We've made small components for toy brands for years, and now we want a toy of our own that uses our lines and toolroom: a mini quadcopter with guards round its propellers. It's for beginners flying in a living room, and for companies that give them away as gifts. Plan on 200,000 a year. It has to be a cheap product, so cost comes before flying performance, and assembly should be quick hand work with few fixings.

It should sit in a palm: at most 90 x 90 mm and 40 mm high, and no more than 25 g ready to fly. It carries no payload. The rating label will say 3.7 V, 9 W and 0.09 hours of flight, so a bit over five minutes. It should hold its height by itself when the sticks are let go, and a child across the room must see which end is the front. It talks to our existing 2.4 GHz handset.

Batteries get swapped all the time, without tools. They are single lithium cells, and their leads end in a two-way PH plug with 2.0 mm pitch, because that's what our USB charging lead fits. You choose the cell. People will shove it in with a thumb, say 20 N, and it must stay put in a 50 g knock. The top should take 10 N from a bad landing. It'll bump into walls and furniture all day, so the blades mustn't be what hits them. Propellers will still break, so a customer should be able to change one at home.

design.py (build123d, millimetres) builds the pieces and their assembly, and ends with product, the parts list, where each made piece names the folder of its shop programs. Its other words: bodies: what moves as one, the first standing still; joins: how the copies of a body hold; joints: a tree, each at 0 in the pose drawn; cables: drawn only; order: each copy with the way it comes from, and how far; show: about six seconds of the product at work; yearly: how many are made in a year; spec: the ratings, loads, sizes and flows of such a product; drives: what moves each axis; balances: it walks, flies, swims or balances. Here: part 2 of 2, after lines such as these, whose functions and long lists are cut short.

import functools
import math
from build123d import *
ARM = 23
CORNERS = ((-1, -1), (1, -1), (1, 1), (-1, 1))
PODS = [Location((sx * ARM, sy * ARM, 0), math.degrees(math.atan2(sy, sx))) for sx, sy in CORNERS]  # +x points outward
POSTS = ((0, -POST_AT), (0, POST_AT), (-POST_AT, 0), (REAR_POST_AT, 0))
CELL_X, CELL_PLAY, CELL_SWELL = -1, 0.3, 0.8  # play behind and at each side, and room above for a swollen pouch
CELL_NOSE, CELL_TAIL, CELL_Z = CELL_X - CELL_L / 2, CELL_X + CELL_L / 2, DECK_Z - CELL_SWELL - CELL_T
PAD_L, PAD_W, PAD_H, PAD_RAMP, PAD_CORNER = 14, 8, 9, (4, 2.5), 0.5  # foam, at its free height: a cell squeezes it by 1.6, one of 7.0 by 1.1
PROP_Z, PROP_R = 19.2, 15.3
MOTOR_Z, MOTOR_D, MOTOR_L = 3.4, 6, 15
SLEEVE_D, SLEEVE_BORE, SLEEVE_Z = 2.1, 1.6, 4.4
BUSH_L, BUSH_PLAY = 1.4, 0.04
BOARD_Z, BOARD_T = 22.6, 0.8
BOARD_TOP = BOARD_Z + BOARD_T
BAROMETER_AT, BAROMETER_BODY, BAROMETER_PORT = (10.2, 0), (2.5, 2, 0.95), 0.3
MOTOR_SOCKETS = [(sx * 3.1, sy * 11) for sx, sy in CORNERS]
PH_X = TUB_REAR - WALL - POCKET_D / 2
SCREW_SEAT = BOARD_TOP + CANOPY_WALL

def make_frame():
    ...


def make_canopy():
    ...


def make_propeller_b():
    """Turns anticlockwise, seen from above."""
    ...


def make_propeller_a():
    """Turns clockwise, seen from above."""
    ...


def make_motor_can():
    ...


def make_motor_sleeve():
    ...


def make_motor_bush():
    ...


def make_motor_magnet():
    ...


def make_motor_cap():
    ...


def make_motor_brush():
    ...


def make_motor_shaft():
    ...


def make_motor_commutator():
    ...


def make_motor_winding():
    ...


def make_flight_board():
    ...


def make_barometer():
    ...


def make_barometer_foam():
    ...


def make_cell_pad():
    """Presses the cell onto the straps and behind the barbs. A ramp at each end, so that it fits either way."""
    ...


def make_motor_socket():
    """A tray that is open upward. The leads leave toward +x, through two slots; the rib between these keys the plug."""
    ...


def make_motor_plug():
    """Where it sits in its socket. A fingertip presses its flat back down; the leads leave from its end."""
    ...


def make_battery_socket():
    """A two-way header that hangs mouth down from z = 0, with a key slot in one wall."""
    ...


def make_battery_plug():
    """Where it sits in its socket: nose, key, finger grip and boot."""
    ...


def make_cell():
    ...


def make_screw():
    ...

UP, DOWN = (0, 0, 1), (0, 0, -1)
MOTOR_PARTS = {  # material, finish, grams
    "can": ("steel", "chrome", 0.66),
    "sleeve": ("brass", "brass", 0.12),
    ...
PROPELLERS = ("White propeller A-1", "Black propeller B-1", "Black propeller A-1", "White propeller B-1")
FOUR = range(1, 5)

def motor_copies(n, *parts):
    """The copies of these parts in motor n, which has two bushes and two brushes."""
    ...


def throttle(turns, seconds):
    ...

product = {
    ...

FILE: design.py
    "order": [
        {"put": ["Frame-1"]},
        # Each motor's flat plug drops through the bore ahead of it, and out of the holder's inner window. With the can seated, the leads
        # are pressed up between the keepers, and the plug is passed up through the tub, where it waits beside the board's notch.
        *({"put": motor_copies(n, *MOTOR_PARTS), "from": UP, "travel": 22} for n in FOUR),
        {"group": "board", "steps": [
            {"put": ["Flight board-1"]},
            {"put": ["Barometer-1"], "from": UP, "travel": 6},
            {"put": [f"Motor socket-{n}" for n in FOUR], "from": UP, "travel": 6},
            {"put": ["Battery socket-1"], "from": DOWN, "travel": 6},
            {"put": ["Barometer foam-1"], "from": UP, "travel": 6},
            {"put": ["Cell pad-1"], "from": DOWN, "travel": 10},
        ]},
        {"put": ["@board"], "from": UP, "travel": 14},
        {"put": ["Screw-3", "Screw-4"], "from": UP, "travel": 10},
        {"put": [f"Motor plug-{n}" for n in FOUR], "from": UP, "travel": 4},  # pressed down, against the pegs' posts
        {"put": ["Canopy-1"], "from": UP, "travel": 16},
        {"put": ["Screw-1", "Screw-2"], "from": UP, "travel": 18},
        {"put": list(PROPELLERS), "from": UP, "travel": 16},  # with an anvil under each motor's cap, through the holder's outer window
        {"put": ["Cell-1"], "from": [1, 0, 0], "travel": 56},
        {"put": ["Battery plug-1"], "from": DOWN, "travel": 24},
    ],
    "show": [
        {"light": True, "seconds": 0.5},
        throttle((1, 1, 1, 1), 1),
        throttle((3, 3, 3, 3), 1),
        throttle((4.5, 5.5, 5.5, 4.5), 1),
        throttle((7, 8, 7, 6), 1),
        throttle((9.5, 9.5, 9.5, 7.5), 1),
        throttle((11, 11, 11, 9), 0.8),
    ],
    "spec": {"size": [80, 80, 34], "grams": 20, "volts": 3.7, "watts": 9, "run_hours": 0.09,
             "loads": [*({"on": propeller, "newtons": 0.1, "way": UP} for propeller in PROPELLERS),
                       {"on": "Battery plug-1", "newtons": 12, "way": UP},  # plugging in
                       {"on": "Battery plug-1", "newtons": 12, "way": DOWN},  # unplugging
                       {"on": "Cell-1", "newtons": 3, "way": [1, 0, 0]},  # against the barbs, in a knock of 50 g
                       {"on": "Cell-1", "newtons": 20, "way": [-1, 0, 0]},  # a thumb pushes it home
                       {"on": "Canopy-1", "newtons": 10, "way": DOWN}]},  # a hard landing, 50 g
}

if __name__ == "__main__":
    motors = [pod * Pos(0, 0, MOTOR_Z) for pod in PODS]
    motors_a, motors_b = motors[::2], motors[1::2]
    hubs = [Location((sx * ARM, sy * ARM, PROP_Z)) for sx, sy in CORNERS]
    sockets = [Location((x, y, BOARD_TOP), 0 if x > 0 else 180) for x, y in MOTOR_SOCKETS]
    battery_socket = Location((PH_X, 0, BOARD_Z), 90)
    propeller_a, propeller_b, screw = make_propeller_a(), make_propeller_b(), make_screw()
    can, sleeve, magnet, cap = make_motor_can(), make_motor_sleeve(), make_motor_magnet(), make_motor_cap()
    shaft, commutator, winding = make_motor_shaft(), make_motor_commutator(), make_motor_winding()
    bush, brush, motor_socket, motor_plug = make_motor_bush(), make_motor_brush(), make_motor_socket(), make_motor_plug()
    assembly = Compound(children=[
        Location() * make_frame(),  # Frame-1
        Location() * make_canopy(),  # Canopy-1
        hubs[0] * propeller_a,  # White propeller A-1
        hubs[1] * propeller_b,  # Black propeller B-1
        hubs[2] * propeller_a,  # Black propeller A-1
        hubs[3] * propeller_b,  # White propeller B-1
        *[place * can for place in motors_a],  # Motor can A
        *[place * sleeve for place in motors_a],  # Motor sleeve A
        *[place * Pos(0, 0, z) * bush for place in motors_a for z in (SLEEVE_Z, MOTOR_L - BUSH_L)],  # Motor bush A
        *[place * magnet for place in motors_a],  # Motor magnet A
        *[place * cap for place in motors_a],  # Motor cap A
        *[place * Rot(0, 0, angle) * brush for place in motors_a for angle in (0, 180)],  # Motor brush A
        *[place * shaft for place in motors_a],  # Motor shaft A
        *[place * commutator for place in motors_a],  # Motor commutator A
        *[place * winding for place in motors_a],  # Motor winding A
        *[place * can for place in motors_b],  # Motor can B
        *[place * sleeve for place in motors_b],  # Motor sleeve B
        *[place * Pos(0, 0, z) * bush for place in motors_b for z in (SLEEVE_Z, MOTOR_L - BUSH_L)],  # Motor bush B
        *[place * magnet for place in motors_b],  # Motor magnet B
        *[place * cap for place in motors_b],  # Motor cap B
        *[place * Rot(0, 0, angle) * brush for place in motors_b for angle in (0, 180)],  # Motor brush B
        *[place * shaft for place in motors_b],  # Motor shaft B
        *[place * commutator for place in motors_b],  # Motor commutator B
        *[place * winding for place in motors_b],  # Motor winding B
        Location((0, 0, BOARD_Z)) * make_flight_board(),  # Flight board-1
        Location((*BAROMETER_AT, BOARD_TOP)) * make_barometer(),  # Barometer-1
        Location((*BAROMETER_AT, BOARD_TOP + BAROMETER_BODY[2])) * make_barometer_foam(),  # Barometer foam-1
        *[place * motor_socket for place in sockets],  # Motor socket
        *[place * motor_plug for place in sockets],  # Motor plug
        battery_socket * make_battery_socket(),  # Battery socket-1
        battery_socket * make_battery_plug(),  # Battery plug-1
        Location((CELL_X, -PAD_W / 2, BOARD_Z), (-90, 0, 0)) * make_cell_pad(),  # Cell pad-1
        Location((CELL_X, 0, CELL_Z)) * make_cell(),  # Cell-1
        *[Location((x, y, z)) * screw for (x, y), z in zip(POSTS, (SCREW_SEAT, SCREW_SEAT, BOARD_TOP, BOARD_TOP))],  # Screw
    ])
